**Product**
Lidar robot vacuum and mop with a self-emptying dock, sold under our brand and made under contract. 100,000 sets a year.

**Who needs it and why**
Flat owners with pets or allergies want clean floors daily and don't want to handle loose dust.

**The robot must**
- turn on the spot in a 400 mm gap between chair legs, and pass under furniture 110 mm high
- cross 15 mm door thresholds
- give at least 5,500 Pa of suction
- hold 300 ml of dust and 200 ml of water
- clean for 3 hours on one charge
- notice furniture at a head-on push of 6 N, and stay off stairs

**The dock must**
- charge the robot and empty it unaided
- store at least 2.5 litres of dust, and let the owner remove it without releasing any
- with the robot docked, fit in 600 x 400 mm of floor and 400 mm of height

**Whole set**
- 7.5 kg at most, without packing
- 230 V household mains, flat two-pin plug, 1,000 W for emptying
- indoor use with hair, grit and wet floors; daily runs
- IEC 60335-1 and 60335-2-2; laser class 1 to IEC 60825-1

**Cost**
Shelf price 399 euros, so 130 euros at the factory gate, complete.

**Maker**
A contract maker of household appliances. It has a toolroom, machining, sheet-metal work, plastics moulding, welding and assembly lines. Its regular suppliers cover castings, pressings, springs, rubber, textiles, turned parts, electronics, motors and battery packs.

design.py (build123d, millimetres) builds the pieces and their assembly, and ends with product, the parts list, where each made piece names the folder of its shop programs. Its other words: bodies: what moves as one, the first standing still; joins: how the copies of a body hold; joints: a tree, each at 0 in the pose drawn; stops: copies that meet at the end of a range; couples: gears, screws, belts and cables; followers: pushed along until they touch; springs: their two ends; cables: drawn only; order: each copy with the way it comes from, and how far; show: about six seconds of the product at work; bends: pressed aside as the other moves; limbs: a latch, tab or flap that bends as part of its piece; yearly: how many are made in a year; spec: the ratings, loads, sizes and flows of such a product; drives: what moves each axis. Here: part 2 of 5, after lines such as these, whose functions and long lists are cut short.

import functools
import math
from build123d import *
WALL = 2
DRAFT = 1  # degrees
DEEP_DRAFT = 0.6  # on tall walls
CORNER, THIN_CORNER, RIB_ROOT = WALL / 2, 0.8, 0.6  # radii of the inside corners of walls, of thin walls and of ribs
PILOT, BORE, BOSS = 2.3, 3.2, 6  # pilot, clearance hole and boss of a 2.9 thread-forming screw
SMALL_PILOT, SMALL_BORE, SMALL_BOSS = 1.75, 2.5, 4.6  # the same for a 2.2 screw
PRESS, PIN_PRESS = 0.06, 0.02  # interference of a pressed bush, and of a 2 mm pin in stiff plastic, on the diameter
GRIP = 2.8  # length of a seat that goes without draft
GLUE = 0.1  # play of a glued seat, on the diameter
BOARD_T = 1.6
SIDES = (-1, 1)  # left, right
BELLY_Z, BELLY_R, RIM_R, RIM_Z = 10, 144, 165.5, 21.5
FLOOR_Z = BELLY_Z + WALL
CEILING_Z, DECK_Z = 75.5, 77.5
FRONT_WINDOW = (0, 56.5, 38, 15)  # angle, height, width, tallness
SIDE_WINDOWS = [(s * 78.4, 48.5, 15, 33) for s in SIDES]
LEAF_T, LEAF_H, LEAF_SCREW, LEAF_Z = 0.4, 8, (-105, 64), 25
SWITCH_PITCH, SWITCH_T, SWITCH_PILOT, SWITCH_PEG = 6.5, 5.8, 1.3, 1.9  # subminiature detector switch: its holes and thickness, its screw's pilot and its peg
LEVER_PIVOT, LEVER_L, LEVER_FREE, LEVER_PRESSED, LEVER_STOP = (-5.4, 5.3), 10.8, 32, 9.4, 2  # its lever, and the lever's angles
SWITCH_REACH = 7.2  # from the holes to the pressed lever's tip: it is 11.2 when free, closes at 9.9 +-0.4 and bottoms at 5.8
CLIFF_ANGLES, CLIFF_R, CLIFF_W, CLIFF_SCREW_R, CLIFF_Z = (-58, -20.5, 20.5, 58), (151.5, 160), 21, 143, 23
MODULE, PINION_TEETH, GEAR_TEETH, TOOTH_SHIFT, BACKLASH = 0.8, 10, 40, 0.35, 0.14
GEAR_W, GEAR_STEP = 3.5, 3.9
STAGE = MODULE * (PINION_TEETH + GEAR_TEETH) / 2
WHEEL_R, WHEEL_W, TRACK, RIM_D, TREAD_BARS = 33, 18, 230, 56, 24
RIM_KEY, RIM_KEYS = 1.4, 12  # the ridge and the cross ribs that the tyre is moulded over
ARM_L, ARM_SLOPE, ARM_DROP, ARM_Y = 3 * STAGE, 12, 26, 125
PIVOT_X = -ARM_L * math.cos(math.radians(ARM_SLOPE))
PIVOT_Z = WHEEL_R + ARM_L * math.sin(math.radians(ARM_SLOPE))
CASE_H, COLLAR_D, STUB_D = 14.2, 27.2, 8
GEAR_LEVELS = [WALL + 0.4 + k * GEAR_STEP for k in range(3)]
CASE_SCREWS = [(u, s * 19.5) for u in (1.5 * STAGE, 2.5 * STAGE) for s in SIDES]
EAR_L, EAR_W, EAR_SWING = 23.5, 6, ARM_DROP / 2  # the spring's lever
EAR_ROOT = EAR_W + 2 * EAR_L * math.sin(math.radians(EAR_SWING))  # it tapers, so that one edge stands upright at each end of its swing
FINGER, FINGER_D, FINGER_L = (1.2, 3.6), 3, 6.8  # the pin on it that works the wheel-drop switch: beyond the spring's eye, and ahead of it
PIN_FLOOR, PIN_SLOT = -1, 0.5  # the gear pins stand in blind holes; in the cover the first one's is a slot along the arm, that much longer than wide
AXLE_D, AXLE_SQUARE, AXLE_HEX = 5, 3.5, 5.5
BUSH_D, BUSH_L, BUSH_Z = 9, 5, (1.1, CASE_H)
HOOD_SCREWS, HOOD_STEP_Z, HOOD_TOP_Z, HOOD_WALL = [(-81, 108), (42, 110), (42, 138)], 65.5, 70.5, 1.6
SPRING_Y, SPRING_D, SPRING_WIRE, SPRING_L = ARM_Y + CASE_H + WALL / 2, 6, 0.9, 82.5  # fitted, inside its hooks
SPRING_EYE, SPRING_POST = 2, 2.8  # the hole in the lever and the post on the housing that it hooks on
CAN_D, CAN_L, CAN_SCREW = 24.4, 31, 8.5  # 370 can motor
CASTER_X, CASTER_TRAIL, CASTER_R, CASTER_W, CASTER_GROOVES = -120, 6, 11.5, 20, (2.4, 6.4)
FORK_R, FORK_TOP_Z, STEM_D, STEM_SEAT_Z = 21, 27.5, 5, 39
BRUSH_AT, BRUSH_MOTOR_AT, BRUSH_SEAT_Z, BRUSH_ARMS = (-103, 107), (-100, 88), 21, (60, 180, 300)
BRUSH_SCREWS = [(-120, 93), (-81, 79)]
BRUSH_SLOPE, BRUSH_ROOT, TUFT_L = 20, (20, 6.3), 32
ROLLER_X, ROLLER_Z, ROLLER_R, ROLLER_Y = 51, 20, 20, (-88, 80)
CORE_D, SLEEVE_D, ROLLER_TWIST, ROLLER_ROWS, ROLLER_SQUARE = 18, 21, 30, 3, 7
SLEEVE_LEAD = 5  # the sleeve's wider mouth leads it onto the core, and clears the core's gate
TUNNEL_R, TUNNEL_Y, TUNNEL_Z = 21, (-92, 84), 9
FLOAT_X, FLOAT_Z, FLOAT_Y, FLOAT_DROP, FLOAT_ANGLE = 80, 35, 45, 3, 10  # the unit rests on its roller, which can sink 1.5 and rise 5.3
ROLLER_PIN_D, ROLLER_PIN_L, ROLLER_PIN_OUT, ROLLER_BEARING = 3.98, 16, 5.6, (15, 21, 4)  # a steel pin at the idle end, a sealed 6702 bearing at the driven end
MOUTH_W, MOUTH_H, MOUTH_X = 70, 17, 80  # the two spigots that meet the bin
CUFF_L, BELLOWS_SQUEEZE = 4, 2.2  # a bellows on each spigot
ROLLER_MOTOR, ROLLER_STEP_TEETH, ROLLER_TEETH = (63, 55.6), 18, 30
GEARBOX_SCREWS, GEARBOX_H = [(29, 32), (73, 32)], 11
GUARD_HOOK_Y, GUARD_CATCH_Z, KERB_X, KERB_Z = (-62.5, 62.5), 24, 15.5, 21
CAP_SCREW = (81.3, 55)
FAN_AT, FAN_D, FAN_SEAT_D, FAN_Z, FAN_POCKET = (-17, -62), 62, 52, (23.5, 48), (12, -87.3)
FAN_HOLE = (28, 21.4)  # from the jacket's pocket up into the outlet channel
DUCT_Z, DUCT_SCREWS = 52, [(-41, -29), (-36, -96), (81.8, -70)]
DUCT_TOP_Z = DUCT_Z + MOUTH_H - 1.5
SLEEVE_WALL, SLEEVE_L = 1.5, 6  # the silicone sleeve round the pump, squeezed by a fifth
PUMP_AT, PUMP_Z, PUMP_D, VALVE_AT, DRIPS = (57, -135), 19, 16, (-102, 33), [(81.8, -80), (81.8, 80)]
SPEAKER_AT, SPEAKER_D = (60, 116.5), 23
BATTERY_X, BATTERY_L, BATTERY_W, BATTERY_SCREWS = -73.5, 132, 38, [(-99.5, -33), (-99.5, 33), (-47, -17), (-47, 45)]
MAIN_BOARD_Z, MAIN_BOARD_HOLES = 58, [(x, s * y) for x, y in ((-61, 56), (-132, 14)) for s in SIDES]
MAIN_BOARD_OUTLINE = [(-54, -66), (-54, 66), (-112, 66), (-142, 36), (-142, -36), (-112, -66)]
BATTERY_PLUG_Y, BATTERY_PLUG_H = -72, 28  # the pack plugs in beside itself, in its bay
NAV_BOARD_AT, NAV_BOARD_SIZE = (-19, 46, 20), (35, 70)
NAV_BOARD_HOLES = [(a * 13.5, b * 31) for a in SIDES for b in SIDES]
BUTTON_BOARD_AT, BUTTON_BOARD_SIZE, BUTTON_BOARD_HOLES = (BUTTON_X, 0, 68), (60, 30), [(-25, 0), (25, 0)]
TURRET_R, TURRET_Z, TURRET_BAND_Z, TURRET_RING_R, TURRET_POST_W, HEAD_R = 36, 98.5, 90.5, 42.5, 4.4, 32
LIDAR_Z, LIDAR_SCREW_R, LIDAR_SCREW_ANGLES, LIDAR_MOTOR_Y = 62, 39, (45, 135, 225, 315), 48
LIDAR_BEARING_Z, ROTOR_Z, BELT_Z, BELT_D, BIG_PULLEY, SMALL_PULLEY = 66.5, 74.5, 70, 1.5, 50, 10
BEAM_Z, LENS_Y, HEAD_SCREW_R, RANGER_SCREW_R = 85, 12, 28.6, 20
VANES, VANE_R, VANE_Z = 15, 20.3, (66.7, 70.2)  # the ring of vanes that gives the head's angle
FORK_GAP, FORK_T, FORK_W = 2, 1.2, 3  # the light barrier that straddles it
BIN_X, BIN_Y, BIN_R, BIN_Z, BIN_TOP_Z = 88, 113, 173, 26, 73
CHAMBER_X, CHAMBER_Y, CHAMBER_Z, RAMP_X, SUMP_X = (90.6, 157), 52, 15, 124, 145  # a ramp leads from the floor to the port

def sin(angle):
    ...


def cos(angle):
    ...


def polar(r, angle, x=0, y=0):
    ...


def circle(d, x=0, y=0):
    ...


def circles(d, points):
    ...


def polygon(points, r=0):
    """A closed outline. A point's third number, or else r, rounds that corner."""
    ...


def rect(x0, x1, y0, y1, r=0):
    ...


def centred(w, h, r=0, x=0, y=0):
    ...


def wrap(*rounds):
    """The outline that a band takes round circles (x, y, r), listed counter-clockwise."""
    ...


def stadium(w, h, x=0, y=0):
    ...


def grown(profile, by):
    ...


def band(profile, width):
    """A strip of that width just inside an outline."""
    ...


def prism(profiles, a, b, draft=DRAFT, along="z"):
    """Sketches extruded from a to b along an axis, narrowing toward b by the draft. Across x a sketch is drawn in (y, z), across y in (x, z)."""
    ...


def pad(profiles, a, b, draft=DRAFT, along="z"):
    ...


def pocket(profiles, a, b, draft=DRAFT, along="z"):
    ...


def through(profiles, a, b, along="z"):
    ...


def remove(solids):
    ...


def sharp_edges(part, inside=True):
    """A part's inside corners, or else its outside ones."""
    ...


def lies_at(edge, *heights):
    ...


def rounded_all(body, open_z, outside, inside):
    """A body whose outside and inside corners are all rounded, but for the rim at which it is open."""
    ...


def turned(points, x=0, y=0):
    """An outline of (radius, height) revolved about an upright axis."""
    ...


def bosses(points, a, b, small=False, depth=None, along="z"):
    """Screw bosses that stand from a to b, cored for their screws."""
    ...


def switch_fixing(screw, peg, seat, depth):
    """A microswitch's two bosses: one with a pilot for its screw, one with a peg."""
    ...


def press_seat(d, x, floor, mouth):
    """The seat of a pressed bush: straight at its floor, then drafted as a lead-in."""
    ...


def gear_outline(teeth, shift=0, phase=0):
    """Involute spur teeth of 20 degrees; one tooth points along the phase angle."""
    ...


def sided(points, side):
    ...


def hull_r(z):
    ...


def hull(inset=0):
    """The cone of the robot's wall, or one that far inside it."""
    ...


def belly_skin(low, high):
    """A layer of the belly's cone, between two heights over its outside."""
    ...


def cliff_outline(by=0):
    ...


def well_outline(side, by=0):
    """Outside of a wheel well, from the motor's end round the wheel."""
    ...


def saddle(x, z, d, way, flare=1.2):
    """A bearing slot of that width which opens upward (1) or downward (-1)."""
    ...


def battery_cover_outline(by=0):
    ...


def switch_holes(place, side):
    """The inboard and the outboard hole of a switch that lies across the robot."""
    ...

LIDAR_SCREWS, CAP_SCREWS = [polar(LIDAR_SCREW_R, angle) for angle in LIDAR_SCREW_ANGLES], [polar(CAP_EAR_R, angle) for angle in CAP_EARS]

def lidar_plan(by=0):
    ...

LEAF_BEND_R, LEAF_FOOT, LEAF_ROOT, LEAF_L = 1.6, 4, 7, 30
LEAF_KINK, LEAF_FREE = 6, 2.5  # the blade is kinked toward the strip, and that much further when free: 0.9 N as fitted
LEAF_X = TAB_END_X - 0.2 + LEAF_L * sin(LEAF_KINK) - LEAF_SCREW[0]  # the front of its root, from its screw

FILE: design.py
def make_bumper_spring(side):
    """A leaf on a screwed foot."""
    centre, top = LEAF_X + LEAF_T + LEAF_BEND_R, LEAF_T + LEAF_BEND_R
    kink = Pos(LEAF_X - LEAF_BEND_R, -side * LEAF_ROOT)
    arc = band(circle(2 * top), LEAF_T) & polygon([(0, 0), (2 * top, 0), polar(2 * top, -side * LEAF_KINK)])
    blade = Rot(0, 0, -side * LEAF_KINK) * rect(LEAF_BEND_R, top, 0, -side * LEAF_L)
    with BuildPart() as leaf:
        pad(rect(centre, LEAF_FOOT, -LEAF_FOOT, LEAF_FOOT), 0, LEAF_T, 0)
        pad(band(circle(2 * top, centre, top), LEAF_T) & rect(LEAF_X, centre, 0, top), -LEAF_FOOT, LEAF_FOOT, 0, "y")
        pad(rect(LEAF_X, LEAF_X + LEAF_T, -LEAF_FOOT, LEAF_FOOT), top, top + 1, 0)
        pad(rect(LEAF_X, LEAF_X + LEAF_T, side * LEAF_FOOT, -side * LEAF_ROOT).fuse(kink * arc, kink * blade).clean(), top + 1, top + 1 + LEAF_H, 0)
        through(circle(SMALL_BORE), 0, LEAF_T)
    return leaf.part


def make_left_bumper_spring():
    return make_bumper_spring(-1)


def make_right_bumper_spring():
    return make_bumper_spring(1)


def make_pane(window):
    _, z, w, h = window
    with BuildPart() as pane:
        pad(stadium(w + 5, h + 5, 0, z), 160, 180, 0, "x")
        add(Rot(0, 0, 180) * hull(WALL), mode=Mode.INTERSECT)
        remove(Rot(0, 0, 180) * hull(WALL + 1.2))
    return pane.part


def make_front_window():
    return make_pane(FRONT_WINDOW)


def make_side_window():
    return make_pane(SIDE_WINDOWS[0])


def make_cliff_window():
    with BuildPart() as window:
        add(prism(cliff_outline(-0.1), 0, 30, 0) & Rot(0, 0, 180) * belly_skin(0, 2.4))
    return window.part


def make_cliff_sensor():
    with BuildPart() as sensor:
        pad(rect(CLIFF_SCREW_R + 3.5, 157.5, -9, 9, 1), 0, 6, 0)
        pad(wrap((CLIFF_SCREW_R, 0, 2.8), (CLIFF_SCREW_R + 6, 0, 2.8)), 0, 1.6, 0)
        pad(circles(4, [(154.5, s * 4) for s in SIDES]), 0, -2, 0)  # emitter and receiver
        through(circle(SMALL_BORE, CLIFF_SCREW_R), 0, 2)
    return sensor.part


def make_infrared_sensor():
    with BuildPart() as sensor:
        pad(rect(-3.5, 4.5, -9, 9, 1), 0, 15, 0)
        pad([circle(4.6, s * 5.5, 8.5) for s in SIDES], 4.5, 6, 0, "x")
        through(circle(4.8), 1.6, 15)
        through(circle(SMALL_BORE), 0, 15)
    return sensor.part


def make_microswitch():
    with BuildPart() as switch:
        pad(rect(-6.4, 6.4, -1.5, 5, 0.4), 0, SWITCH_T, 0)
        pad([centred(0.5, 3.5, 0, x, -3.25) for x in (-5.08, 0, 5.08)], 2.3, 3.5, 0)
        through(circles(2, [(s * SWITCH_PITCH / 2, 0) for s in SIDES]), 0, SWITCH_T)
    return switch.part


def make_switch_lever():
    """About its pivot."""
    with BuildPart() as lever:
        pad(circle(0.6) + rect(0, LEVER_L, -0.15, 0.15), 1.3, 4.5, 0)
    return lever.part


# ======== Robot: wheel modules but for the tyres. The arm's pieces have x along the arm and z outward.

def case_outline():
    ears = circles(SMALL_BOSS + 0.6, CASE_SCREWS)
    return wrap((0, 0, 15), (STAGE, 0, 19.3)).fuse(wrap((STAGE, 0, 19.3), (ARM_L, 0, 19.3)), *ears)


def case_room(by=0):
    return wrap((0, 0, 13.2 + by), (STAGE, 0, 17.5 + by)).fuse(wrap((STAGE, 0, 17.5 + by), (ARM_L, 0, 17.5 + by))).cut(*circles(SMALL_BOSS - 2 * by, CASE_SCREWS))


def make_gear_case():
    with BuildPart() as case:
        pad(case_outline(), CASE_H, 0, DEEP_DRAFT)
        pocket(case_room(), CASE_H, WALL, DEEP_DRAFT)
        add(turned([(CAN_D / 2 + 0.1, 0), (14.7, 0), (14.45, -20.7), (COLLAR_D / 2, -20.7), (COLLAR_D / 2 - 0.05, -23.7), (CAN_D / 2 + 0.35, -23.7)]))  # pivot collar round the motor
        pad(circle(5, STAGE), WALL, GEAR_LEVELS[0] - 0.1, 0)
        pad(circle(5, 2 * STAGE), WALL, GEAR_LEVELS[1] - 0.1)
        pad(circle(12.6, ARM_L), WALL, GEAR_LEVELS[1] - 0.4)
        pad([circle(5, k * STAGE) for k in (1, 2)], 0, PIN_FLOOR - 1, 0)
        through([circle(2 - PIN_PRESS, k * STAGE) for k in (1, 2)], PIN_FLOOR, CASE_H)
        press_seat(BUSH_D, ARM_L, BUSH_Z[0], CASE_H)
        through([circle(AXLE_D + 1, ARM_L), circle(6.6)] + [circle(2.2, 0, s * CAN_SCREW) for s in SIDES], 0, WALL)
        pocket(circles(SMALL_PILOT, CASE_SCREWS), CASE_H, CASE_H - 9, DEEP_DRAFT)
    return case.part


def make_gear_cover(side):
    top = CASE_H + WALL
    way = -side * (90 + ARM_SLOPE + EAR_SWING)
    eye = polar(EAR_L, way)
    finger = polar(FINGER[1], way - side * 90, *polar(EAR_L + FINGER[0], way))
    with BuildPart() as cover:
        pad(case_outline() + wrap((0, 0, EAR_ROOT / 2), (*eye, EAR_W / 2)) + wrap((*eye, 2.6), (*finger, FINGER_D / 2 + 0.3)), CASE_H, top, 0)
        pad(circle(FINGER_D + 0.1, *finger), CASE_H, CASE_H - FINGER_L, DEEP_DRAFT)
        pad(case_room(-0.3) - case_room(-1.3) - rect(STAGE, ARM_L + 20, -25, 25), CASE_H, CASE_H - 1.2, 0)  # lap that keeps the grease in
        pad(circle(5, STAGE), CASE_H, GEAR_LEVELS[2] - 0.3)
        pad(circle(5, 2 * STAGE), CASE_H, GEAR_LEVELS[2] + GEAR_W + 0.15)
        pad(circle(12), top, top + 1, 0)
        pad(circle(STUB_D), top + 1, top + 4, 0)
        pocket(circle(STUB_D - 3.6), top + 4, top)
        pad(circle(12.6, ARM_L), top, top + 4)
        press_seat(BUSH_D, ARM_L, BUSH_Z[1] + BUSH_L, CASE_H)
        through([circle(AXLE_D + 1, ARM_L), circle(SPRING_EYE, *eye)] + circles(SMALL_BORE, CASE_SCREWS), CASE_H - 2, top + 4)
        through([stadium(2.05 + PIN_SLOT, 2.05, STAGE), circle(2.05, 2 * STAGE)], 0, top - 1)
    return cover.part


def make_left_gear_cover():
    return make_gear_cover(-1)


def make_right_gear_cover():
    return make_gear_cover(1)


def make_pinion(shaft=2):
    with BuildPart() as pinion:
        pad(gear_outline(PINION_TEETH, TOOTH_SHIFT), 0, GEAR_W, 0)
        through(circle(shaft - PRESS), 0, GEAR_W)
    return pinion.part


def make_cluster_gear():
    with BuildPart() as gear:
        pad(gear_outline(GEAR_TEETH, -TOOTH_SHIFT, 180 / GEAR_TEETH), 0, GEAR_W, 0)
        pocket(circle(26) - circle(11), GEAR_W, 1.8)
        pad(gear_outline(PINION_TEETH, TOOTH_SHIFT), GEAR_W, GEAR_STEP + GEAR_W, 0)
        through(circle(2.12), 0, 2 * GEAR_STEP)
    return gear.part


def hexagon(across):
    return polygon([polar(across / 2 / cos(30), angle) for angle in range(0, 360, 60)])


def make_output_gear():
    with BuildPart() as gear:
        pad(gear_outline(GEAR_TEETH, -TOOTH_SHIFT, 180 / GEAR_TEETH), 0, GEAR_W, 0)
        pocket(circle(26) - circle(11), GEAR_W, 1.8)
        through(hexagon(AXLE_HEX - PRESS), 0, GEAR_W)
    return gear.part


AXLE_Z = (-13, -3, BUSH_Z[0] + BUSH_L + 0.2, GEAR_LEVELS[2] + GEAR_W, CASE_H + 4.8)  # tip, square's end, hexagon from and to, tail


def make_axle():
    tip, shoulder, hex_from, hex_to, tail = AXLE_Z
    with BuildPart() as axle:
        add(turned([(0, shoulder), (AXLE_D / 2 - 0.02, shoulder), (AXLE_D / 2 - 0.02, tail - 0.4), (AXLE_D / 2 - 0.42, tail), (0, tail)]))
        pad(centred(AXLE_SQUARE, AXLE_SQUARE), shoulder, tip, 0)
        pad(hexagon(AXLE_HEX), hex_from, hex_to, 0)
    return axle.part


HUB_FACE = -1.5


def make_wheel_hub():
    half, r = WHEEL_W / 2, RIM_D / 2
    seat = ARM_Y - TRACK / 2 + AXLE_Z[1]
    with BuildPart() as hub:
        add(turned([(0, HUB_FACE), (3.9, HUB_FACE), (4, -1), (r - 2, -1, CORNER), (r - 1.8, -half), (r - 0.1, -half), (r, 0), (r - 0.1, half), (r - 1.8, half), (r - 2, 1, CORNER), (4, 1), (3.9, seat), (0, seat)]))
        pad([Rot(0, 0, angle) * rect(3, r - 1, -0.7, 0.7) for angle in range(0, 360, 60)], 1, seat - 1)
        fillet([edge for edge in sharp_edges(hub.part) if lies_at(edge, 1)], RIB_ROOT)
        add(turned([(5.5, 1), (7, 1), (6.8, half + 0.8), (5.7, half + 0.8)]))  # thrust ring and hair guard
        add(turned([(r - 1, -1.1), (r + RIM_KEY, -1), (r + RIM_KEY + 0.03, 0), (r + RIM_KEY, 1), (r - 1, 1.1)]))
        for s in SIDES:
            pad([Rot(0, 0, (k + 0.5) * 360 / RIM_KEYS) * rect(r - 1, r + RIM_KEY - 0.2, -0.8, 0.8) for k in range(RIM_KEYS)], 0, s * (half - 2))
        through(centred(AXLE_SQUARE - PRESS, AXLE_SQUARE - PRESS), HUB_FACE, seat)
    return hub.part


def make_push_washer():
    with BuildPart() as washer:
        pad(circle(8) - centred(AXLE_SQUARE - 0.2, AXLE_SQUARE - 0.2), 0, -0.3, 0)
    return washer.part


def make_tyre():
    """Moulded over the hub's rim."""
    half = WHEEL_W / 2
    with BuildPart() as tyre:
        add(turned([(RIM_D / 2 - 1, -half), (WHEEL_R - 1.2, -half), (WHEEL_R, 1.2 - half), (WHEEL_R, half - 1.2), (WHEEL_R - 1.2, half), (RIM_D / 2 - 1, half)]))
        for s in SIDES:
            through([Rot(0, 0, (k + 0.5 + s / 4) * 360 / TREAD_BARS) * rect(WHEEL_R - 1.5, WHEEL_R + 1, -1.3, 1.3) for k in range(TREAD_BARS)], s * 1, s * half)
        remove(make_wheel_hub())
    return tyre.part


EAR_FRONT_X, EAR_REAR_X = PIVOT_X - EAR_ROOT / 2, PIVOT_X + EAR_ROOT / 2  # the lever's front edge with the wheel up, and its rear edge with the wheel down
SPRING_Z = PIVOT_Z + EAR_L * cos(EAR_SWING) + 0.5
SPRING_X = PIVOT_X - EAR_L * sin(EAR_SWING) + SPRING_EYE / 2
DROP_SWITCH = (PIVOT_X + (EAR_L + FINGER[0]) * sin(EAR_SWING) - FINGER[1] * cos(EAR_SWING) + FINGER_D / 2 + SWITCH_REACH, 130, HOOD_STEP_Z + 1.5)  # it closes in the last 6 mm of the wheel's 24
BUMP_STOP = polar(CASE_SCREWS[-1][1], 90 - ARM_SLOPE, *polar(CASE_SCREWS[-1][0], -ARM_SLOPE, PIVOT_X, PIVOT_Z))  # the case's ear over the axle, with the wheel up


def hood_body(side, by=0):
    """The wheel housing's outside, or the room that far inside it."""
    plan = prism(well_outline(side, by), PIVOT_Z, HOOD_TOP_Z + by, DEEP_DRAFT)
    step = prism(polygon(sided([(-90, 90), (-30 - by, 90), (-30 - by, ARM_Y + 2 + by), (50, ARM_Y + 2 + by), (50, 160), (-90, 160)], side)), HOOD_TOP_Z + 1, HOOD_STEP_Z + by)
    return (plan - step) & prism(polygon([(-90, 40), (50 + by, 40), (19 + by / 2, HOOD_TOP_Z + 1 + by), (-90, HOOD_TOP_Z + 1 + by)]), -160, 160, 0, "y")


def hood_saddles(side):
    """The upper halves of the arm's two bearings, open to either side."""
    return [prism(saddle(PIVOT_X, PIVOT_Z, d, -1, EAR_SWING), side * a, side * b, 0, "y") for d, a, b in ((COLLAR_D + 0.4, 0, 105), (STUB_D + 0.3, 140, 200))]


def make_wheel_housing(side):
    screws = sided(HOOD_SCREWS, side)
    anchor = SPRING_X + SPRING_L - SPRING_POST - 0.1  # the hook bears on the back of its post
    with BuildPart() as hood:
        add(rounded_all(hood_body(side), PIVOT_Z, THIN_CORNER + HOOD_WALL, THIN_CORNER))
        pad([wrap((x, y, 3.8), (x + math.copysign(6, -x), y, 3.8)) for x, y in screws], PIVOT_Z, PIVOT_Z + WALL, 0)
        remove(rounded_all(hood_body(side, -HOOD_WALL), PIVOT_Z, THIN_CORNER, THIN_CORNER + HOOD_WALL))
        through(circles(BORE, screws), PIVOT_Z, PIVOT_Z + WALL)
        remove(hood_saddles(side))
        # the lever's slot: wide at the front, where the finger comes through; its rear end stops the arm's fall
        front = EAR_FRONT_X - 3
        through(rect(front, EAR_REAR_X, side * (SPRING_Y - 1.6), side * (SPRING_Y + 1.6)) + rect(front, front + 7, side * (SPRING_Y - FINGER_L - 1.6), side * SPRING_Y), HOOD_STEP_Z - 3, HOOD_STEP_Z)
        pad(rect(BUMP_STOP[0] - 1, BUMP_STOP[0] + 1, side * (ARM_Y + 3), side * 146.6), HOOD_STEP_Z - 1, BUMP_STOP[1] + SMALL_BOSS / 2 + 0.31)  # the robot's weight rests on this rib
        pad(rect(anchor - 0.05, anchor + 5.5, side * (SPRING_Y - 1.5), side * (SPRING_Y + 1.5), 0.8), HOOD_STEP_Z - 1, SPRING_Z - 0.6)
        pad(centred(SPRING_POST, SPRING_POST, 0.8, anchor + 1.45, side * SPRING_Y), SPRING_Z - 0.6, CEILING_Z - 0.5)  # the spring's post; the shell keeps the hook on it
        pad(rect(anchor - 22, anchor + 5, side * (SPRING_Y - 0.7), side * (SPRING_Y + 0.7)), HOOD_STEP_Z - 1, HOOD_STEP_Z - 6)  # spreads the spring's pull over the roof
        fillet([edge for edge in sharp_edges(hood.part) if lies_at(edge, HOOD_STEP_Z - HOOD_WALL) and edge.length > 10], RIB_ROOT)
        screw, peg = switch_holes(DROP_SWITCH, side)
        pad(circle(SMALL_BOSS - 0.4, *screw), HOOD_STEP_Z - 1, HOOD_STEP_Z - 3.1, 0)
        switch_fixing(screw, peg, DROP_SWITCH[2], 1.5)
    return hood.part


def make_left_wheel_housing():
    return make_wheel_housing(-1)


def make_right_wheel_housing():
    return make_wheel_housing(1)


def make_coil_spring(d, wire, length):
    with BuildPart() as spring:
        pad(band(circle(d), wire), 0, length, 0)
    return spring.part


def make_wheel_spring():
    return make_coil_spring(SPRING_D, SPRING_WIRE, SPRING_L)


MOTOR_THREAD_L = 3.6


def make_can_motor(d, length, shaft, nose, screw, thread, encoder=False):
    """A can motor with its face on z = 0; its screws lie along y."""
    with BuildPart() as motor:
        add(turned([(0, 2), (nose / 2, 2), (nose / 2, 0), (d / 2, 0, 0.8), (d / 2, 2 - length), (d / 2 - 0.5, 2 - length), (d / 2 - 0.5, -length), (3, -length), (3, -length - 1.5), (0, -length - 1.5)]))
        pad([centred(0.5, 2.4, 0, s * d / 3) for s in SIDES], -length, -length - 3.5, 0)
        if encoder:
            pad(circle(d - 1), -length - 2, -length - 3.2, 0)
            pad([circle(12), rect(-5, 5, 7, 11)], -length - 3.2, -length - 6, 0)
        through(circle(shaft + 0.04), 2, -4)
        through([circle(thread, 0, s * screw) for s in SIDES], 0, -MOTOR_THREAD_L)
    return motor.part


def make_motor_shaft(d, length):
    with BuildPart() as shaft:
        add(turned([(0, -3.9), (d / 2, -3.9), (d / 2, length - 0.2), (d / 2 - 0.2, length), (0, length)]))
    return shaft.part


def make_ring(bore, d, length):
    with BuildPart() as ring:
        pad(circle(d) - circle(bore), 0, length, 0)
    return ring.part


def make_pin(d, length):
    with BuildPart() as pin:
        add(turned([(0, 0), (d / 2 - 0.2, 0), (d / 2, 0.2), (d / 2, length - 0.2), (d / 2 - 0.2, length), (0, length)]))
    return pin.part


def make_screw(d, length, head, height, pointed=True):
    """Pan head with a cross recess; it bears on z = 0."""
    tip = [(0.1 * d, -length), (d / 2, 0.8 * d - length)] if pointed else [(d / 2, -length)]
    with BuildPart() as screw:
        add(turned([(0, -length), *tip, (d / 2, 0), (head / 2, 0), (head / 2, height / 2), (head / 3, height), (0, height)]))
        through(centred(head / 2, d / 5) + centred(d / 5, head / 2), height, height / 2)
    return screw.part

# ======== Robot: caster and side brush

def make_caster_fork():
    x = -CASTER_TRAIL
    with BuildPart() as fork:
        pad(circle(2 * FORK_R), BELLY_Z, FORK_TOP_Z)
        pocket(circle(2 * FORK_R - 3.6), BELLY_Z, FORK_TOP_Z - 3)
        pad([rect(x - 4, x + 4, s * (CASTER_W / 2 + 0.25), s * (CASTER_W / 2 + 3.6)) for s in SIDES], FORK_TOP_Z - 3, CASTER_R - 3, DEEP_DRAFT)
        through(circle(2 - PRESS, x, CASTER_R), -15, 15, "y")
        through(polygon([(x - 2, 0), (x + 2, 0), (x + 1.8, CASTER_R + 2), (x - 1.8, CASTER_R + 2)]), 15, FORK_R, "y")  # way in for the pin
        through(polygon([(x - 2, 0), (x + 2, 0), (x + 1.8, CASTER_R + 2), (x - 1.8, CASTER_R + 2)]), -15, -FORK_R, "y")
        through(circle(STEM_D - PRESS), 20, FORK_TOP_Z)
    return fork.part


def make_caster_roller():
    half = CASTER_W / 2
    with BuildPart() as roller:
        with BuildSketch(Plane.XZ):
            with BuildLine():
                crown_r = ThreePointArc((7.5, -half + 0.6), (CASTER_R, 0), (7.5, half - 0.6)).radius
                Polyline((7.5, half - 0.6), (2.6, half - 0.6), (2.6, half), (1.15, half), (1.07, 3.5), (1.07, -3.5), (1.15, -half), (2.6, -half), (2.6, 0.6 - half), (7.5, 0.6 - half))
            make_face()
        revolve(axis=Axis.Z)
        for s in SIDES:
            for z in CASTER_GROOVES:
                r = CASTER_R - crown_r + math.sqrt(crown_r ** 2 - z ** 2)
                remove(turned([(r - 0.25, s * z), (r + 1, s * (z - 1.5)), (r + 1, s * (z + 1.5))]))
            pocket(circle(13.6) - circle(5.2), s * (half - 0.6), s * 1)
    return roller.part


STEM_L, STEM_HEAD, STEM_GROOVE, RING_WIRE = 17, (8.5, 1.2), (4, 0.6), 0.5  # the grip ring sinks into its groove, so the caster pulls out for cleaning
STEM_Z = FORK_TOP_Z - 3


def make_caster_stem():
    r, (head, head_t), (groove, width) = STEM_D / 2, STEM_HEAD, STEM_GROOVE
    seat = STEM_SEAT_Z + 0.2 - STEM_Z
    with BuildPart() as stem:
        add(turned([(0, -head_t), (head / 2, -head_t), (head / 2, 0), (r, 0), (r, seat), (groove / 2, seat), (groove / 2, seat + width), (r, seat + width), (r, STEM_L - 0.4), (r - 0.4, STEM_L), (0, STEM_L)]))
    return stem.part


def make_grip_ring():
    with BuildPart() as ring:
        with BuildSketch(Plane.XZ):
            with Locations((STEM_D / 2 + 0.05, RING_WIRE / 2)):
                Circle(RING_WIRE / 2)
        revolve(axis=Axis.Z, revolution_arc=300)
    return ring.part


def make_brush_motor():
    """Gear motor with its shaft's axis on the origin."""
    relative = lambda point: (point[0] - BRUSH_AT[0], point[1] - BRUSH_AT[1])
    can, ears = relative(BRUSH_MOTOR_AT), [relative(point) for point in BRUSH_SCREWS]
    with BuildPart() as motor:
        pad(wrap((0, 0, 9), (*can, 16.5)), 0, 13, 0)
        pad([wrap((*can, 3), (*ear, 3)) for ear in ears], 0, 1.6, 0)
        pad(circle(CAN_D, *can), 13, 38, 0)
        pad([centred(0.5, 2.4, 0, can[0] + s * 8, can[1]) for s in SIDES], 38, 41.5, 0)
        through(circles(SMALL_BORE, ears), 0, 2)
        through(circle(6.1), 0, 8)
    return motor.part


def d_shape(d):
    return circle(d) - rect(d / 2 - 0.8, d, -d, d)


def make_brush_shaft():
    with BuildPart() as shaft:
        pad(circle(6), 7.9, -4, 0)
        pad(d_shape(6), -4, -9.5, 0)
        through(circle(SMALL_PILOT), -9.5, -3)
    return shaft.part


BRUSH_ARM = Pos(BRUSH_ROOT[0], 0, BRUSH_ROOT[1]) * Rot(0, BRUSH_SLOPE, 0)


def tuft_root(play=0):
    """The fused end of a tuft, which is glued into a groove under the arm."""
    return prism(rect(-7 + play, 1, -1.2 + play, 1.2 - play), -1.3, 0.2 - play)


def make_brush_hub():
    with BuildPart() as hub:
        add(turned([(0, 7), (8, 7), (10.5, 9.5), (10.3, 17), (8.8, 17), (8.6, 10.5), (7.4, 9), (4.8, 9), (4.6, 17), (0, 17)]))
        add([Rot(0, 0, angle) * BRUSH_ARM * prism(rect(-10.8, 0, -2.4, 2.4), -1.3, 1.3, 0) for angle in BRUSH_ARMS])
        remove([Rot(0, 0, angle) * BRUSH_ARM * tuft_root() for angle in BRUSH_ARMS])
        through(d_shape(6.1), 17, BRUSH_SEAT_Z - 9.5)
        through(circle(4.8), 7, 9.5)
        through(circle(SMALL_BORE), 7, 17)
    return hub.part


def make_felt_seal():
    """Self-adhesive, so that it is renewed with the brush."""
    return make_ring(6, 14, 2)


def make_tuft():
    tip = (TUFT_L * sin(BRUSH_SLOPE) - BRUSH_ROOT[1]) / cos(BRUSH_SLOPE)
    with BuildPart() as tuft:
        with BuildSketch(Plane.XZ):
            with BuildLine():
                Polyline((0, 1), (0, -1))
                TangentArc((0, -1), (TUFT_L, tip), tangent=(1, 0))
                Line((TUFT_L, tip), (TUFT_L, tip + 1.2))
                TangentArc((0, 1), (TUFT_L, tip + 1.2), tangent=(1, 0))
            make_face()
        extrude(amount=4, both=True)
        add(prism(polygon([(0, -2), (TUFT_L, -3.5), (TUFT_L, 3.5), (0, 2)]), -2, 10, 0), mode=Mode.INTERSECT)
        add(tuft_root(0.03))
    return tuft.part


# ======== Robot: floating roller unit but for its guard

def tunnel_profile(r, low):
    return wrap((ROLLER_X, ROLLER_Z, r), (ROLLER_X, ROLLER_Z - 40, r + 0.7)) & rect(0, 100, low, 60)


def step_gear_at():
    """The step gear's pin, where it meshes with both the motor's pinion and the roller's gear."""
    dx, dz = ROLLER_MOTOR[0] - ROLLER_X, ROLLER_MOTOR[1] - ROLLER_Z
    reach, span = MODULE * (ROLLER_STEP_TEETH + ROLLER_TEETH) / 2, math.hypot(dx, dz)
    angle = math.atan2(dz, dx) + math.acos((reach ** 2 + span ** 2 - STAGE ** 2) / (2 * reach * span))
    return polar(reach, math.degrees(angle), ROLLER_X, ROLLER_Z)


ROLLER_AT, STEP_GEAR = (ROLLER_X, ROLLER_Z), step_gear_at()
GEARBOX_Y = TUNNEL_Y[1]
STOP_RIB_X, STOP_RIB_Y, LUG_Y = ROLLER_X - 2, -61, (0, 45)
SHOULDER_X = MOUTH_X - CUFF_L
BEARING_BOSS = ROLLER_BEARING[1] + 3.4


def make_roller_housing():
    outer, (left, right) = TUNNEL_R + WALL, TUNNEL_Y
    stop_z = FLOAT_Z + (DUCT_Z - FLOAT_Z - (FLOAT_X - STOP_RIB_X) * sin(FLOAT_ANGLE)) / cos(FLOAT_ANGLE)
    lug_z = FLOAT_Z + (FLOAT_X - KERB_X) * sin(FLOAT_DROP) + (KERB_Z - FLOAT_Z) * cos(FLOAT_DROP)
    with BuildPart() as housing:
        pad(tunnel_profile(outer, TUNNEL_Z), left, right, 0, "y")
        add(prism(rect(0, 100, left, 100), TUNNEL_Z, 60, DEEP_DRAFT), mode=Mode.INTERSECT)
        pad(centred(MOUTH_W, MOUTH_H, 0.5, 0, FLOAT_Z), MOUTH_X, ROLLER_X, -DEEP_DRAFT, "x")
        pad(centred(MOUTH_W + 2.6, MOUTH_H - 3, 0.5, 0, FLOAT_Z), SHOULDER_X, ROLLER_X, -DEEP_DRAFT, "x")
        for s in SIDES:  # pivot ears
            pad(rect(62, ROLLER_X + outer, s * (FLOAT_Y - WALL), s * FLOAT_Y), FLOAT_Z, TUNNEL_Z, -DEEP_DRAFT)
            pad(wrap((60, FLOAT_Z, 3), (FLOAT_X, FLOAT_Z, 3)), s * (FLOAT_Y - WALL), s * FLOAT_Y, 0, "y")
            pad(circle(4, FLOAT_X, FLOAT_Z), s * FLOAT_Y, s * (FLOAT_Y + 4), 0, "y")
            pad([rect(ROLLER_X + s * (outer - 1.5), ROLLER_X + s * (outer + 1.8), y - 5, y + 5) for y in GUARD_HOOK_Y], GUARD_CATCH_Z - 4, GUARD_CATCH_Z)  # the guard's catches
            pocket([rect(ROLLER_X + s * (outer - 0.05), ROLLER_X + s * (outer + 3), y - 5.2, y + 5.2) for y in GUARD_HOOK_Y], GUARD_CATCH_Z - 4, 0, -DEEP_DRAFT)
        for x, z in GEARBOX_SCREWS:
            inward = math.copysign(1, ROLLER_X - x)
            pad(circle(BOSS, x, z) + polygon([(x - inward, z), (x - inward, 21), (x + inward * 6, z + 2)]), right - 11, right, 0, "y")
        pad([rect(KERB_X - 1.5, ROLLER_X - TUNNEL_R + 1, y - 3, y + 3) for y in LUG_Y], lug_z, lug_z + 2.5, 0)  # lugs that meet the chassis when the unit has sunk
        pad([rect(ROLLER_X - outer - 0.5, ROLLER_X - TUNNEL_R + 1, y - 3, y + 3) for y in LUG_Y], lug_z, TUNNEL_Z, DEEP_DRAFT)
        pad(rect(STOP_RIB_X, STOP_RIB_X + 1.6, STOP_RIB_Y - 5, STOP_RIB_Y + 5), stop_z, ROLLER_Z + TUNNEL_R + 0.5, -DRAFT)  # meets the duct when the unit has risen
        remove(prism(tunnel_profile(TUNNEL_R, 0), left, right, 0, "y") & prism(rect(0, 100, left + WALL, right - 1.6), TUNNEL_Z, 60, DEEP_DRAFT))
        pocket(centred(MOUTH_W - 3.2, MOUTH_H - 3.2, 0.5, 0, FLOAT_Z), MOUTH_X, ROLLER_X + 2, DEEP_DRAFT, "x")
        through(saddle(ROLLER_X, ROLLER_Z, 12.2, -1), left - 1, left + 4, "y")
        through(saddle(ROLLER_X, ROLLER_Z, BEARING_BOSS + 0.2, -1), right - 4, right + 1, "y")
        through(circles(PILOT, GEARBOX_SCREWS), right, right - 10, "y")
    return housing.part


def gearbox_outline(by=0):
    (front, rear) = GEARBOX_SCREWS
    return wrap((ROLLER_X, ROLLER_Z, 15.2 + by), (*rear, 3.6 + by), (*ROLLER_MOTOR, 13.5 + by), (*STEP_GEAR, 19.3 + by), (*front, 3.6 + by))


ROLLER_MOTOR_SCREWS = [(ROLLER_MOTOR[0] + s * 8, ROLLER_MOTOR[1]) for s in SIDES]


def make_roller_gear_case():
    y = GEARBOX_Y
    with BuildPart() as case:
        pad(gearbox_outline(), y + GEARBOX_H, y, DEEP_DRAFT, "y")
        pocket(gearbox_outline(-1.7).cut(*circles(7, GEARBOX_SCREWS)), y + GEARBOX_H, y + WALL, DEEP_DRAFT, "y")
        pad(circle(BEARING_BOSS, ROLLER_X, ROLLER_Z), y, y - 3, 0, "y")
        pad(circle(5, *STEP_GEAR), y + WALL, y + GEAR_LEVELS[0] - 0.1, 0, "y")
        through(circle(ROLLER_BEARING[1] - PRESS, *ROLLER_AT), y - 3, y - 3 + ROLLER_BEARING[2], "y")
        through(circle(ROLLER_BEARING[1] - 2.4, *ROLLER_AT), y, y + WALL, "y")
        through([circle(10.1, *ROLLER_MOTOR), circle(2 - PIN_PRESS, *STEP_GEAR)] + circles(2.8, ROLLER_MOTOR_SCREWS), y - 3, y + 3, "y")
        pocket(circles(BORE, GEARBOX_SCREWS), y + GEARBOX_H, y, -DEEP_DRAFT, "y")
    return case.part


def make_roller_gear_cover():
    y = GEARBOX_Y + GEARBOX_H
    with BuildPart() as cover:
        pad(gearbox_outline(), y, y + WALL, 0, "y")
        pad(circle(5, *STEP_GEAR), y, GEARBOX_Y + GEAR_LEVELS[2] - 0.3, 0, "y")
        pad(centred(8, 2, 0.5, ROLLER_X, ROLLER_Z - 5), y, GEARBOX_Y + GEAR_LEVELS[1] - 0.25, along="y")  # keeps the roller's gear in
        through(circle(2.05, *STEP_GEAR), y - 2, y + 1.1, "y")
        through(circles(BORE, GEARBOX_SCREWS), y, y + WALL, "y")
    return cover.part


def make_roller_pinion():
    return make_pinion(2.3)


def make_step_gear():
    with BuildPart() as gear:
        pad(gear_outline(ROLLER_STEP_TEETH), 0, GEAR_STEP, 0)
        pad(gear_outline(GEAR_TEETH, -TOOTH_SHIFT), GEAR_STEP, GEAR_STEP + GEAR_W, 0)
        pocket(circle(26) - circle(5.6), GEAR_STEP + GEAR_W, GEAR_STEP + 1.8)
        pocket(circle(9.4) - circle(5.6), GEAR_STEP + 1.8, 2)
        through(circle(2.12), 0, 2 * GEAR_STEP)
    return gear.part


def diamond(across):
    return Rot(0, 0, 45) * centred(across, across)


def mesh_phase(centre, teeth, other, other_teeth):
    """The phase of a gear, in the gearbox's own view, that meshes with one whose phase is 0."""
    line = math.degrees(math.atan2(other[1] - centre[1], centre[0] - other[0]))
    return line + 180 + 180 / teeth + line * other_teeth / teeth


def make_roller_gear():
    with BuildPart() as gear:
        pad(gear_outline(ROLLER_TEETH, 0, mesh_phase((ROLLER_X, ROLLER_Z), ROLLER_TEETH, STEP_GEAR, ROLLER_STEP_TEETH)), 0, GEAR_W, 0)
        pad(circle(ROLLER_BEARING[0] + 1.6), 0, -1.4, 0)
        pad(circle(ROLLER_BEARING[0] + PIN_PRESS), -1.4, -5.4, 0)
        through(diamond(ROLLER_SQUARE + 0.2), -5.4, 1.8)
    return gear.part


ROLLER_L, ROLLER_TILT = ROLLER_Y[1] - ROLLER_Y[0], 11


def make_roller_core():
    """Along z from the idle end; ribbed from two sides. Its square is tapered, so that the roller tilts out of its socket."""
    bays = 8
    step = (ROLLER_L - 3) / bays
    with BuildPart() as core:
        add([turned([(0, 0), (CORE_D / 2, 0), (CORE_D / 2, ROLLER_L - 1), (5, ROLLER_L), (0, ROLLER_L)]) & prism(rect(-CORE_D, CORE_D, 0, ROLLER_L), 0, s * CORE_D, DRAFT, "y") for s in SIDES])
        pad(diamond(ROLLER_SQUARE), ROLLER_L - 1, ROLLER_L + 3, 0)
        pad(diamond(ROLLER_SQUARE), ROLLER_L + 3, ROLLER_L + 7.4, ROLLER_TILT)
        through(circle(2.8), ROLLER_L + 8, ROLLER_L)
        for s in SIDES:
            pocket([rect(-6.6, 6.6, 2 + k * step, (k + 1) * step, 1) for k in range(bays)], s * CORE_D / 2, s * 1, along="y")
        pad(circle(8), 1, ROLLER_PIN_L - ROLLER_PIN_OUT + WALL, 0)
        through(circle(ROLLER_PIN_D - PRESS), 0, ROLLER_PIN_L - ROLLER_PIN_OUT)
    return core.part


def chevron(profile):
    """A section that twists toward the middle of the roller and back."""
    first = Solid.extrude_linear_with_rotation(profile, (0, 0, 0), (0, 0, ROLLER_L / 2), ROLLER_TWIST)
    return first + first.mirror(Plane.XY.offset(ROLLER_L / 2))


def make_roller_sleeve():
    with BuildPart() as sleeve:
        pad(circle(SLEEVE_D), 0, ROLLER_L, 0)
        add([Rot(0, 0, k * 360 / ROLLER_ROWS + 15) * chevron(polygon([(9.4, -1), (ROLLER_R - 0.1, -0.6), (ROLLER_R - 0.1, 0.6), (9.4, 1)])) for k in range(ROLLER_ROWS)])
        through(circle(CORE_D - 0.4), 0, ROLLER_L)
        through(circle(CORE_D + 1.2), ROLLER_L, ROLLER_L - SLEEVE_LEAD)
    return sleeve.part


def make_bristle_strip():
    with BuildPart() as strip:
        add(chevron(polygon([(SLEEVE_D / 2 - 0.05, -1.2), (ROLLER_R - 0.06, -1.5), (ROLLER_R - 0.06, 1.5), (SLEEVE_D / 2 - 0.05, 1.2)])))
        add(prism(circle(4 * ROLLER_R), 2, ROLLER_L - 2, 0), mode=Mode.INTERSECT)
    return strip.part


def make_roller_cap():
    """The idle bearing's holder. Its square foot can't turn in the housing's saddle, and its flange keeps hair out."""
    with BuildPart() as cap:
        pad(circle(20), 0, -1.3, 0)
        pad(circle(12) + polygon([(-6, 0), (6, 0), (6, 6, 1.5), (-6, 6, 1.5)]), -1.3, -6.8, DEEP_DRAFT)
        through(circle(8 - PRESS), 0, -4)
        through(circle(4.8), -4, -5.5)
    return cap.part


def guard_body(by=0):
    profile = polygon([(22 - 4 * by, TUNNEL_Z), (22 - 4 * by, TUNNEL_Z - 0.9), (38, 2.5 - by, 70 + 20 * by), (72 + by, 2.5 - by), (73 + by, 6 - by), (78 + by, 6.5 - by), (78 + by, TUNNEL_Z)])
    return prism(profile, -100, 100, 0, "y") & prism(rect(0, 100, TUNNEL_Y[0] - by, TUNNEL_Y[1] - 0.3 + by), TUNNEL_Z, 0)


def guard_windows(side):
    """Under the latches' barbs, with room for the mould's tapered pins."""
    wall = ROLLER_X + side * (TUNNEL_R + WALL)
    return [rect(wall + side * 0.1, wall + side * 2.2, y - 4.8, y + 4.8) for y in GUARD_HOOK_Y]


def make_roller_guard():
    outer = TUNNEL_R + WALL
    with BuildPart() as guard:
        add(guard_body())
        remove(guard_body(-1.6) & prism(rect(30, 70.2, -100, 100), TUNNEL_Z, 0))
        through(rect(35, 65.5, ROLLER_Y[0] - 0.5, ROLLER_Y[1] + 0.5), 0, TUNNEL_Z)
        through(circle(BEARING_BOSS + 0.4, *ROLLER_AT), ROLLER_Y[1], TUNNEL_Y[1], "y")
        pad(rect(ROLLER_X - 5.6, ROLLER_X + 5.6, TUNNEL_Y[0], TUNNEL_Y[0] + 1.6), TUNNEL_Z, ROLLER_Z - 6.05)  # holds the idle cap up
        for s, wall in ((-1, TUNNEL_Y[0] + WALL), (1, TUNNEL_Y[1] - 1.6)):  # lugs inside the tunnel's end walls locate it
            pad(rect(ROLLER_X + 10, ROLLER_X + 15, wall + s * 0.6, wall - s * 1.6), 3.5, TUNNEL_Z, DEEP_DRAFT)
            pad(rect(ROLLER_X + 10.1, ROLLER_X + 14.9, wall - s * 0.2, wall - s * 1.5), TUNNEL_Z, TUNNEL_Z + 1.8)
        for s in SIDES:  # latches, each over a window; they let go on ramps of 45 degrees
            x = lambda out: ROLLER_X + s * (outer + out)
            latch = polygon([(x(2.2), 8.5), (x(3.8), 8.5), (x(3.3), GUARD_CATCH_Z + 3.4), (x(2.2), GUARD_CATCH_Z + 3.4), (x(1.1), GUARD_CATCH_Z + 1.1), (x(1.1), GUARD_CATCH_Z + 0.68), (x(2), GUARD_CATCH_Z - 0.22)])
            through(guard_windows(s), 0, TUNNEL_Z)
            add([prism(latch, y - 5, y + 5, 0, "y") & prism(rect(0, 100, y - 4, y + 4), 8.5, 30, DEEP_DRAFT) for y in GUARD_HOOK_Y])
    return guard.part


def make_scraper():
    with BuildPart() as scraper:
        pad(centred(4, ROLLER_L, 0.5), 0, 2, 0)
    return scraper.part


def make_pivot_cap():
    with BuildPart() as cap:
        pad(rect(-3.6, 3.6, FLOAT_Y + 0.4 - CAP_SCREW[1], 3.6, 1.5), 0, WALL, 0)
        through(circle(SMALL_BORE), 0, WALL)
    return cap.part


FOLD_OUT, FOLD_Z, FOLD_T, BELLOWS_L = 2.4, 5.4, 0.8, BIN_X - MOUTH_X + BELLOWS_SQUEEZE


def bellows_body(by):
    ring = lambda out: centred(MOUTH_W + 2 * (by + out), MOUTH_H + 2 * (by + out), 0.5 + by + out)
    slope = math.degrees(math.atan(FOLD_OUT / FOLD_Z))
    return prism(ring(0), -CUFF_L, 0, 0).fuse(prism(ring(FOLD_OUT), FOLD_Z, 0, slope), prism(ring(FOLD_OUT), FOLD_Z, BELLOWS_L, slope))


def make_bellows():
    """Along z from the spigot's end, at its free length. Between the spigot's shoulders and the bin it is folded 2.2 shorter; the float draws its lip back by 1.7 at most."""
    with BuildPart() as bellows:
        add(bellows_body(FOLD_T))
        remove(bellows_body(-0.05))
    return bellows.part


# ======== Robot: air, water, power and boards

def duct_outlines():
    """The channel from the bin to the fan, and the one from the fan to the left panel."""
    half = MOUTH_W / 2
    inlet = polygon([(MOUTH_X, -half), (MOUTH_X, half), (66, half, 8), (46, 0, 30), (37, -38, 12), (-38, -41, 19), (-38, -83, 19), (-10, -83, 6), (-2, -73, 8), (32, -73, 20), (66, -50, 8), (70, -half, 2)])
    outlet = polygon([(-7, -74.6, 10), (44, -74.6, 20), (77, -96, 15), (82, -141), (48, -156), (46, -100, 7), (-7, -100, 10)])
    return inlet, outlet


def duct_plan():
    inlet, outlet = duct_outlines()
    return inlet + outlet + polygon([(-12, -70), (36, -70), (36, -80), (-12, -80)])


def duct_rooms():
    inlet, outlet = duct_outlines()
    return [grown(inlet, -1.6) + rect(MOUTH_X - 4, MOUTH_X + 2, 1.7 - MOUTH_W / 2, MOUTH_W / 2 - 1.7), grown(outlet, -1.6) + polygon([(80.1, -138), (81, -146), (50, -160), (49.7, -152)])]


def make_air_duct():
    anchors = [(-28, -48), (-28, -77), (70, -93)]
    with BuildPart() as duct:
        pad(duct_plan(), DUCT_Z, DUCT_TOP_Z, DEEP_DRAFT)
        pad([wrap((*screw, 3.4), (*anchor, 5)) for screw, anchor in zip(DUCT_SCREWS, anchors)], DUCT_Z, DUCT_Z + WALL, 0)
        pad(Pos(*FAN_AT) * jacket_outline(1.6), DUCT_Z, DUCT_Z + 1.6, 0)  # closes the fan's jacket
        pad(rect(SHOULDER_X - 2, SHOULDER_X, -MOUTH_W / 2 - 1.3, MOUTH_W / 2 + 1.3), DUCT_Z, DUCT_TOP_Z, DEEP_DRAFT)
        pocket(duct_rooms(), DUCT_TOP_Z, DUCT_Z + 1.6, DEEP_DRAFT)
        through([circle(30, *FAN_AT), stadium(*FAN_HOLE, FAN_POCKET[0] - 3.2, FAN_POCKET[1])] + circles(BORE, DUCT_SCREWS), DUCT_Z, DUCT_Z + WALL)
    return duct.part


def make_duct_lid():
    with BuildPart() as lid:
        pad(duct_plan(), DUCT_TOP_Z, DUCT_TOP_Z + 1.5, 0)
        pad([band(grown(outline, -1.75), 1) & rect(-50, 60, -130, 20) for outline in duct_outlines()], DUCT_TOP_Z, DUCT_TOP_Z - 1.2, 0)  # tongues that locate it for welding
    return lid.part


JACKET_TOP_Z = DUCT_Z + 0.7  # the duct presses on the jacket's rim
FAN_OUT = (FAN_POCKET[0] - FAN_AT[0], FAN_POCKET[1] - FAN_AT[1])


def jacket_outline(by):
    return wrap((0, 0, FAN_D / 2 + by), (*FAN_OUT, FAN_HOLE[1] / 2 + by))


def make_fan_jacket():
    with BuildPart() as jacket:
        pad(jacket_outline(1.5), FAN_Z[0] - 1.5, JACKET_TOP_Z, 0)
        pad(band(circle(FAN_SEAT_D - 2), 2) - centred(8, 30, 0, 0, 20), FAN_Z[0] - 1.5, FAN_Z[0] - 4.5, 0)  # a skirt, 2% tight in the chassis's ring, locates the fan
        through(jacket_outline(-0.05), FAN_Z[0], DUCT_Z + 1)
        through(circle(4, 0, 18), 0, FAN_Z[0])
    return jacket.part


def make_fan_gasket():
    """Parts the fan's inlet from its outlet; squeezed from 5.4 to 4."""
    return make_ring(34, 47, 5.4)


def make_fan_housing():
    low, high, r = *FAN_Z, FAN_D / 2
    with BuildPart() as fan:
        add(turned([(0, low), (r, low, 2), (r, high, 3), (17, high), (17, DUCT_Z), (15, DUCT_Z), (15, high - 1.5), (r - 1.5, high - 1.5), (r - 1.5, low + 11), (1.55, low + 11), (1.55, low + 4), (0, low + 4)]))
        remove(Rot(0, 0, math.degrees(math.atan2(FAN_OUT[1], FAN_OUT[0]))) * prism(rect(20, 40, -12, 12), low + 11, high - 3, 0))
    return fan.part


def make_fan_impeller():
    low = FAN_Z[0] + 11.3
    with BuildPart() as impeller:
        add(turned([(0, low - 7.1), (1.5, low - 7.1), (1.5, low), (26, low), (26, low + 1.2), (6, low + 1.2), (2, low + 7), (0, low + 7)]))
        pad([Rot(0, 0, k * 40) * polygon([(11, 0), (23, 11), (22.4, 11.8), (10.6, 0.9)]) for k in range(9)], low + 1.2, FAN_Z[1] - 2.2, 0)
    return impeller.part


PUMP_PORTS = [(4.5, 19), (-4.5, 19), (0, 23.5)]  # the inlet and two outlets


def make_pump():
    with BuildPart() as pump:
        pad(circle(PUMP_D), 0, 16, 0)
        pad(centred(PUMP_D, PUMP_D, 1.5), 16, 26, 0)
        pad(circles(2.6, PUMP_PORTS), PUMP_D / 2, PUMP_D / 2 + 4, 0, "y")
    return pump.part


def make_pump_sleeve():
    return make_ring(PUMP_D - 0.5, PUMP_D + 2 * SLEEVE_WALL, SLEEVE_L)


def make_water_nozzle():
    """Bulkhead nozzle along z; its tapered tip opens the tank's valve."""
    with BuildPart() as nozzle:
        add(turned([(0.8, -8), (1.6, -8), (1.6, -3), (3, -3), (3, 2.4), (1.5, 2.4), (1.5, 7.5), (1, 9), (0.8, 9)]))
    return nozzle.part


def make_tank_valve():
    """Its soft socket has a cone that finds the nozzle from 2 mm off centre."""
    with BuildPart() as valve:
        add(turned([(3.2, 0), (4, 0), (4, 10), (1, 10), (1, 6.2), (1.45, 6.2), (1.45, 2.2)]))
    return valve.part


def make_spring_pin():
    with BuildPart() as pin:
        add(turned([(0, -3), (0.6, -3), (0.6, -1), (2, -1), (2, 2.1), (1.2, 2.1), (1.2, 2.96), (0, 2.96)]))
    return pin.part


def make_reset_switch():
    with BuildPart() as switch:
        pad(centred(6, 6, 0.3), 0, 3.5, 0)
        pad(circle(3.5), 3.5, 5, 0)
    return switch.part


def make_bin_sensor():
    with BuildPart() as sensor:
        pad(centred(3.8, 8, 0.5), 0, 12, 0)
    return sensor.part


def make_antenna():
    with BuildPart() as antenna:
        pad(centred(30, 10, 1), 0, 0.4, 0)
    return antenna.part


def make_speaker():
    with BuildPart() as speaker:
        add(turned([(0, 1.4), (9.5, 0.6), (9.5, 0), (SPEAKER_D / 2, 0), (SPEAKER_D / 2, 1.2), (9, 3.2), (6, 3.2), (6, 5), (0, 5)]))
    return speaker.part


def make_battery():
    """Eight 18650 cells, two by two by two, in a sleeve."""
    with BuildPart() as pack:
        pad(centred(BATTERY_W, BATTERY_W, 9.5, 0, BATTERY_W / 2), -BATTERY_L / 2, BATTERY_L / 2, 0, "y")
        through([circle(3, s * (BATTERY_W / 2 + 0.5), BATTERY_W / 2) for s in SIDES] + [circle(3, 0, BATTERY_W + 0.5)], -BATTERY_L / 2, BATTERY_L / 2, "y")
        pad(circle(4, 0, 10), -BATTERY_L / 2, BATTERY_PLUG_Y, 0, "y")
        pad(centred(13, 8, 0.5, 0, BATTERY_PLUG_Y), 4, BATTERY_PLUG_H, 0)
    return pack.part


def make_battery_pad():
    with BuildPart() as foam:
        pad(centred(30, 24, 2), 0, 1.5, 0)
    return foam.part


def make_battery_cover():
    with BuildPart() as cover:
        pad(battery_cover_outline(), BELLY_Z, FLOOR_Z, 0)
        pad(circles(7.2, BATTERY_SCREWS), FLOOR_Z, 14, 0)
        through(circles(4.8, BATTERY_SCREWS), BELLY_Z, 12.2)
        through(circles(SMALL_BORE, BATTERY_SCREWS), BELLY_Z, 14)
    return cover.part


def make_board(outline, holes, bore=2.7):
    with BuildPart() as board:
        pad(outline, 0, BOARD_T, 0)
        through(circles(bore, holes), 0, BOARD_T)
    return board.part


def make_main_board():
    return make_board(polygon(MAIN_BOARD_OUTLINE), MAIN_BOARD_HOLES)


def make_navigation_board():
    return make_board(centred(*NAV_BOARD_SIZE), NAV_BOARD_HOLES)


def make_button_board():
    return make_board(centred(*BUTTON_BOARD_SIZE), BUTTON_BOARD_HOLES)


# ======== Robot: lidar but for its head

LIDAR_MOTOR_SCREWS = [(s * CAN_SCREW, LIDAR_MOTOR_Y) for s in SIDES]
HEAD_SCREWS = [(0, s * HEAD_SCREW_R) for s in SIDES]
RANGER_SCREWS = [polar(RANGER_SCREW_R, s * 60) for s in SIDES]


def make_lidar_base():
    top, spigot = LIDAR_Z + WALL, 10 - GLUE / 2
    with BuildPart() as base:
        pad(lidar_plan(), LIDAR_Z, top, 0)
        add(turned([(8 + GLUE / 2, top), (11.6, top), (11.5, LIDAR_BEARING_Z), (spigot, LIDAR_BEARING_Z), (spigot, LIDAR_BEARING_Z + GRIP),
                    (9.85, LIDAR_BEARING_Z + 6.5), (9.55, LIDAR_BEARING_Z + 7), (8.25, LIDAR_BEARING_Z + 7)]))  # seat of a 6804 bearing, which is glued
        # vanes and gaps are equally wide, but for one vane of half that width, which marks the nose
        add(turned([(VANE_R - 0.6, top), (VANE_R + 0.6, top), (VANE_R + 0.5, VANE_Z[1]), (VANE_R - 0.5, VANE_Z[1])]))
        pitch = 360 / VANES
        gaps = [(180 + (k + 0.25) * pitch - (0 if k else pitch / 4), 180 + (k + 0.75) * pitch) for k in range(VANES)]
        pocket([polygon([polar(VANE_R + r, angle) for r, angle in ((-2, start), (2, start), (2, end), (-2, end))]) for start, end in gaps], VANE_Z[1], VANE_Z[0])
        pad(band(circle(2 * HEAD_R + 2), 1.4) & rect(-40, 40, -40, 10), top, top + 3, 0)
        through(circles(SMALL_BORE, LIDAR_SCREWS) + circles(2.2, LIDAR_MOTOR_SCREWS) + [circle(6.6, 0, LIDAR_MOTOR_Y), circle(10)], LIDAR_Z, top)
    return base.part


def groove(d):
    """The vee for the round belt on a pulley of that pitch diameter, from below."""
    return [(d / 2 + 0.6, BELT_Z - 1.3), (d / 2 - BELT_D / 2, BELT_Z - 0.5), (d / 2 - BELT_D / 2, BELT_Z + 0.5), (d / 2 + 0.6, BELT_Z + 1.3)]


def make_lidar_rotor():
    top, seat, rim = ROTOR_Z + WALL, LIDAR_BEARING_Z + 7, BIG_PULLEY / 2 + 0.6
    with BuildPart() as rotor:
        add(turned([(8 + GLUE / 2, top), (8 + GLUE / 2, ROTOR_Z), (14.7, ROTOR_Z, THIN_CORNER), (14.8, seat), (16 + GLUE / 2, seat), (16 + GLUE / 2, seat - GRIP), (16.15, 67.3), (16.45, 66.8), (17.7, 66.8), (17.9, ROTOR_Z, CORNER),
                    (22.7, ROTOR_Z, CORNER), (22.9, 67.5), (rim, 67.5), *groove(BIG_PULLEY), (rim, ROTOR_Z, THIN_CORNER), (HEAD_R, ROTOR_Z), (HEAD_R, top)]))
        pad([wrap((*screw, 2.3), (*polar(23, s * 60), 1.5)) & circle(47) for screw, s in zip(RANGER_SCREWS, SIDES)], ROTOR_Z, ROTOR_Z - 3.5)
        through(circles(SMALL_PILOT, RANGER_SCREWS) + circles(SMALL_BORE, HEAD_SCREWS), ROTOR_Z - 3.5, top)
        through(centred(FORK_GAP + 2 * FORK_T + 0.2, FORK_W + 0.4, 0, -VANE_R), ROTOR_Z - CORNER, top)  # window for the light barrier
    return rotor.part


def make_lidar_pulley():
    rim = SMALL_PULLEY / 2 + 0.6
    with BuildPart() as pulley:
        add(turned([(1 - PRESS / 2, BELT_Z - 2.3), (rim, BELT_Z - 2.3), *groove(SMALL_PULLEY), (rim, BELT_Z + 2.3), (1 - PRESS / 2, BELT_Z + 2.3)]))
    return pulley.part


def make_lidar_belt():
    path = wrap((0, 0, BIG_PULLEY / 2), (0, LIDAR_MOTOR_Y, SMALL_PULLEY / 2))
    with BuildPart() as belt:
        pad(band(grown(path, BELT_D / 2), BELT_D), -BELT_D / 2, BELT_D / 2, 0)
        fillet(belt.edges().filter_by(Axis.Z, reverse=True), BELT_D / 2 - 0.05)
    return belt.part


def make_lidar_head():
    low, top = ROTOR_Z + WALL, 94.5
    with BuildPart() as head:
        add(turned([(0, top), (HEAD_R - 0.3, top, 1.5), (HEAD_R, low), (HEAD_R - 1.5, low), (HEAD_R - 1.8, top - 1.5, THIN_CORNER), (0, top - 1.5)]))
        bosses(HEAD_SCREWS, top - 1, low, small=True, depth=16)
        through([circle(9, s * LENS_Y, BEAM_Z) for s in SIDES], -20, -HEAD_R, "x")
    return head.part

def make_ranging_module():
    """Laser, lens and line camera on their board; under it hangs the light barrier that reads the base's vanes."""
    low, high = (z - ROTOR_Z - WALL for z in VANE_Z)
    with BuildPart() as module:
        pad(circle(48), 0, 1.2, 0)
        pad(rect(-14, -2, -17, 17, 1), 1.2, 14, 0)
        pad(rect(-2, -0.8, 4, 17), 1.2, 15, 0)
        pad(centred(FORK_GAP + 2 * FORK_T, FORK_W, 0, -VANE_R), 0, low + 0.5, 0)
        through(centred(FORK_GAP, FORK_W, 0, -VANE_R), low, high + 0.8)
        pad([circle(8, s * LENS_Y, BEAM_Z - ROTOR_Z - WALL) for s in SIDES], -14, -24.5, 0, "x")
        through(circles(SMALL_BORE, RANGER_SCREWS), 0, 1.2)
    return module.part


# ======== Robot: bin, tank and mop

def bin_body(by=0):
    """The bin's outside, grown by that much; a negative value gives the room inside it."""
    section = prism(polygon([(-BIN_Y - by + 0.02, BIN_Z), (BIN_Y + by - 0.02, BIN_Z), (BIN_Y + by - 0.6, BIN_TOP_Z + by, 4.5 + by), (0.6 - BIN_Y - by, BIN_TOP_Z + by, 4.5 + by)]), 80, 180, 0, "x")
    return section & prism(rect(BIN_X - by, 200, -130, 130), BIN_Z, 80, DEEP_DRAFT) & Rot(0, 0, 180) * hull(hull_r(BIN_Z) - BIN_R - by)


def chamber_outline(by=0, least=0.5):
    return rect(CHAMBER_X[0] - by, CHAMBER_X[1] + by, -CHAMBER_Y - by, CHAMBER_Y + by, max(2 + by, least))


FRAME_Z, FILTER_Z, FILTER_TOP_Z, FILTER_X = 50, 55.5, 65, 101
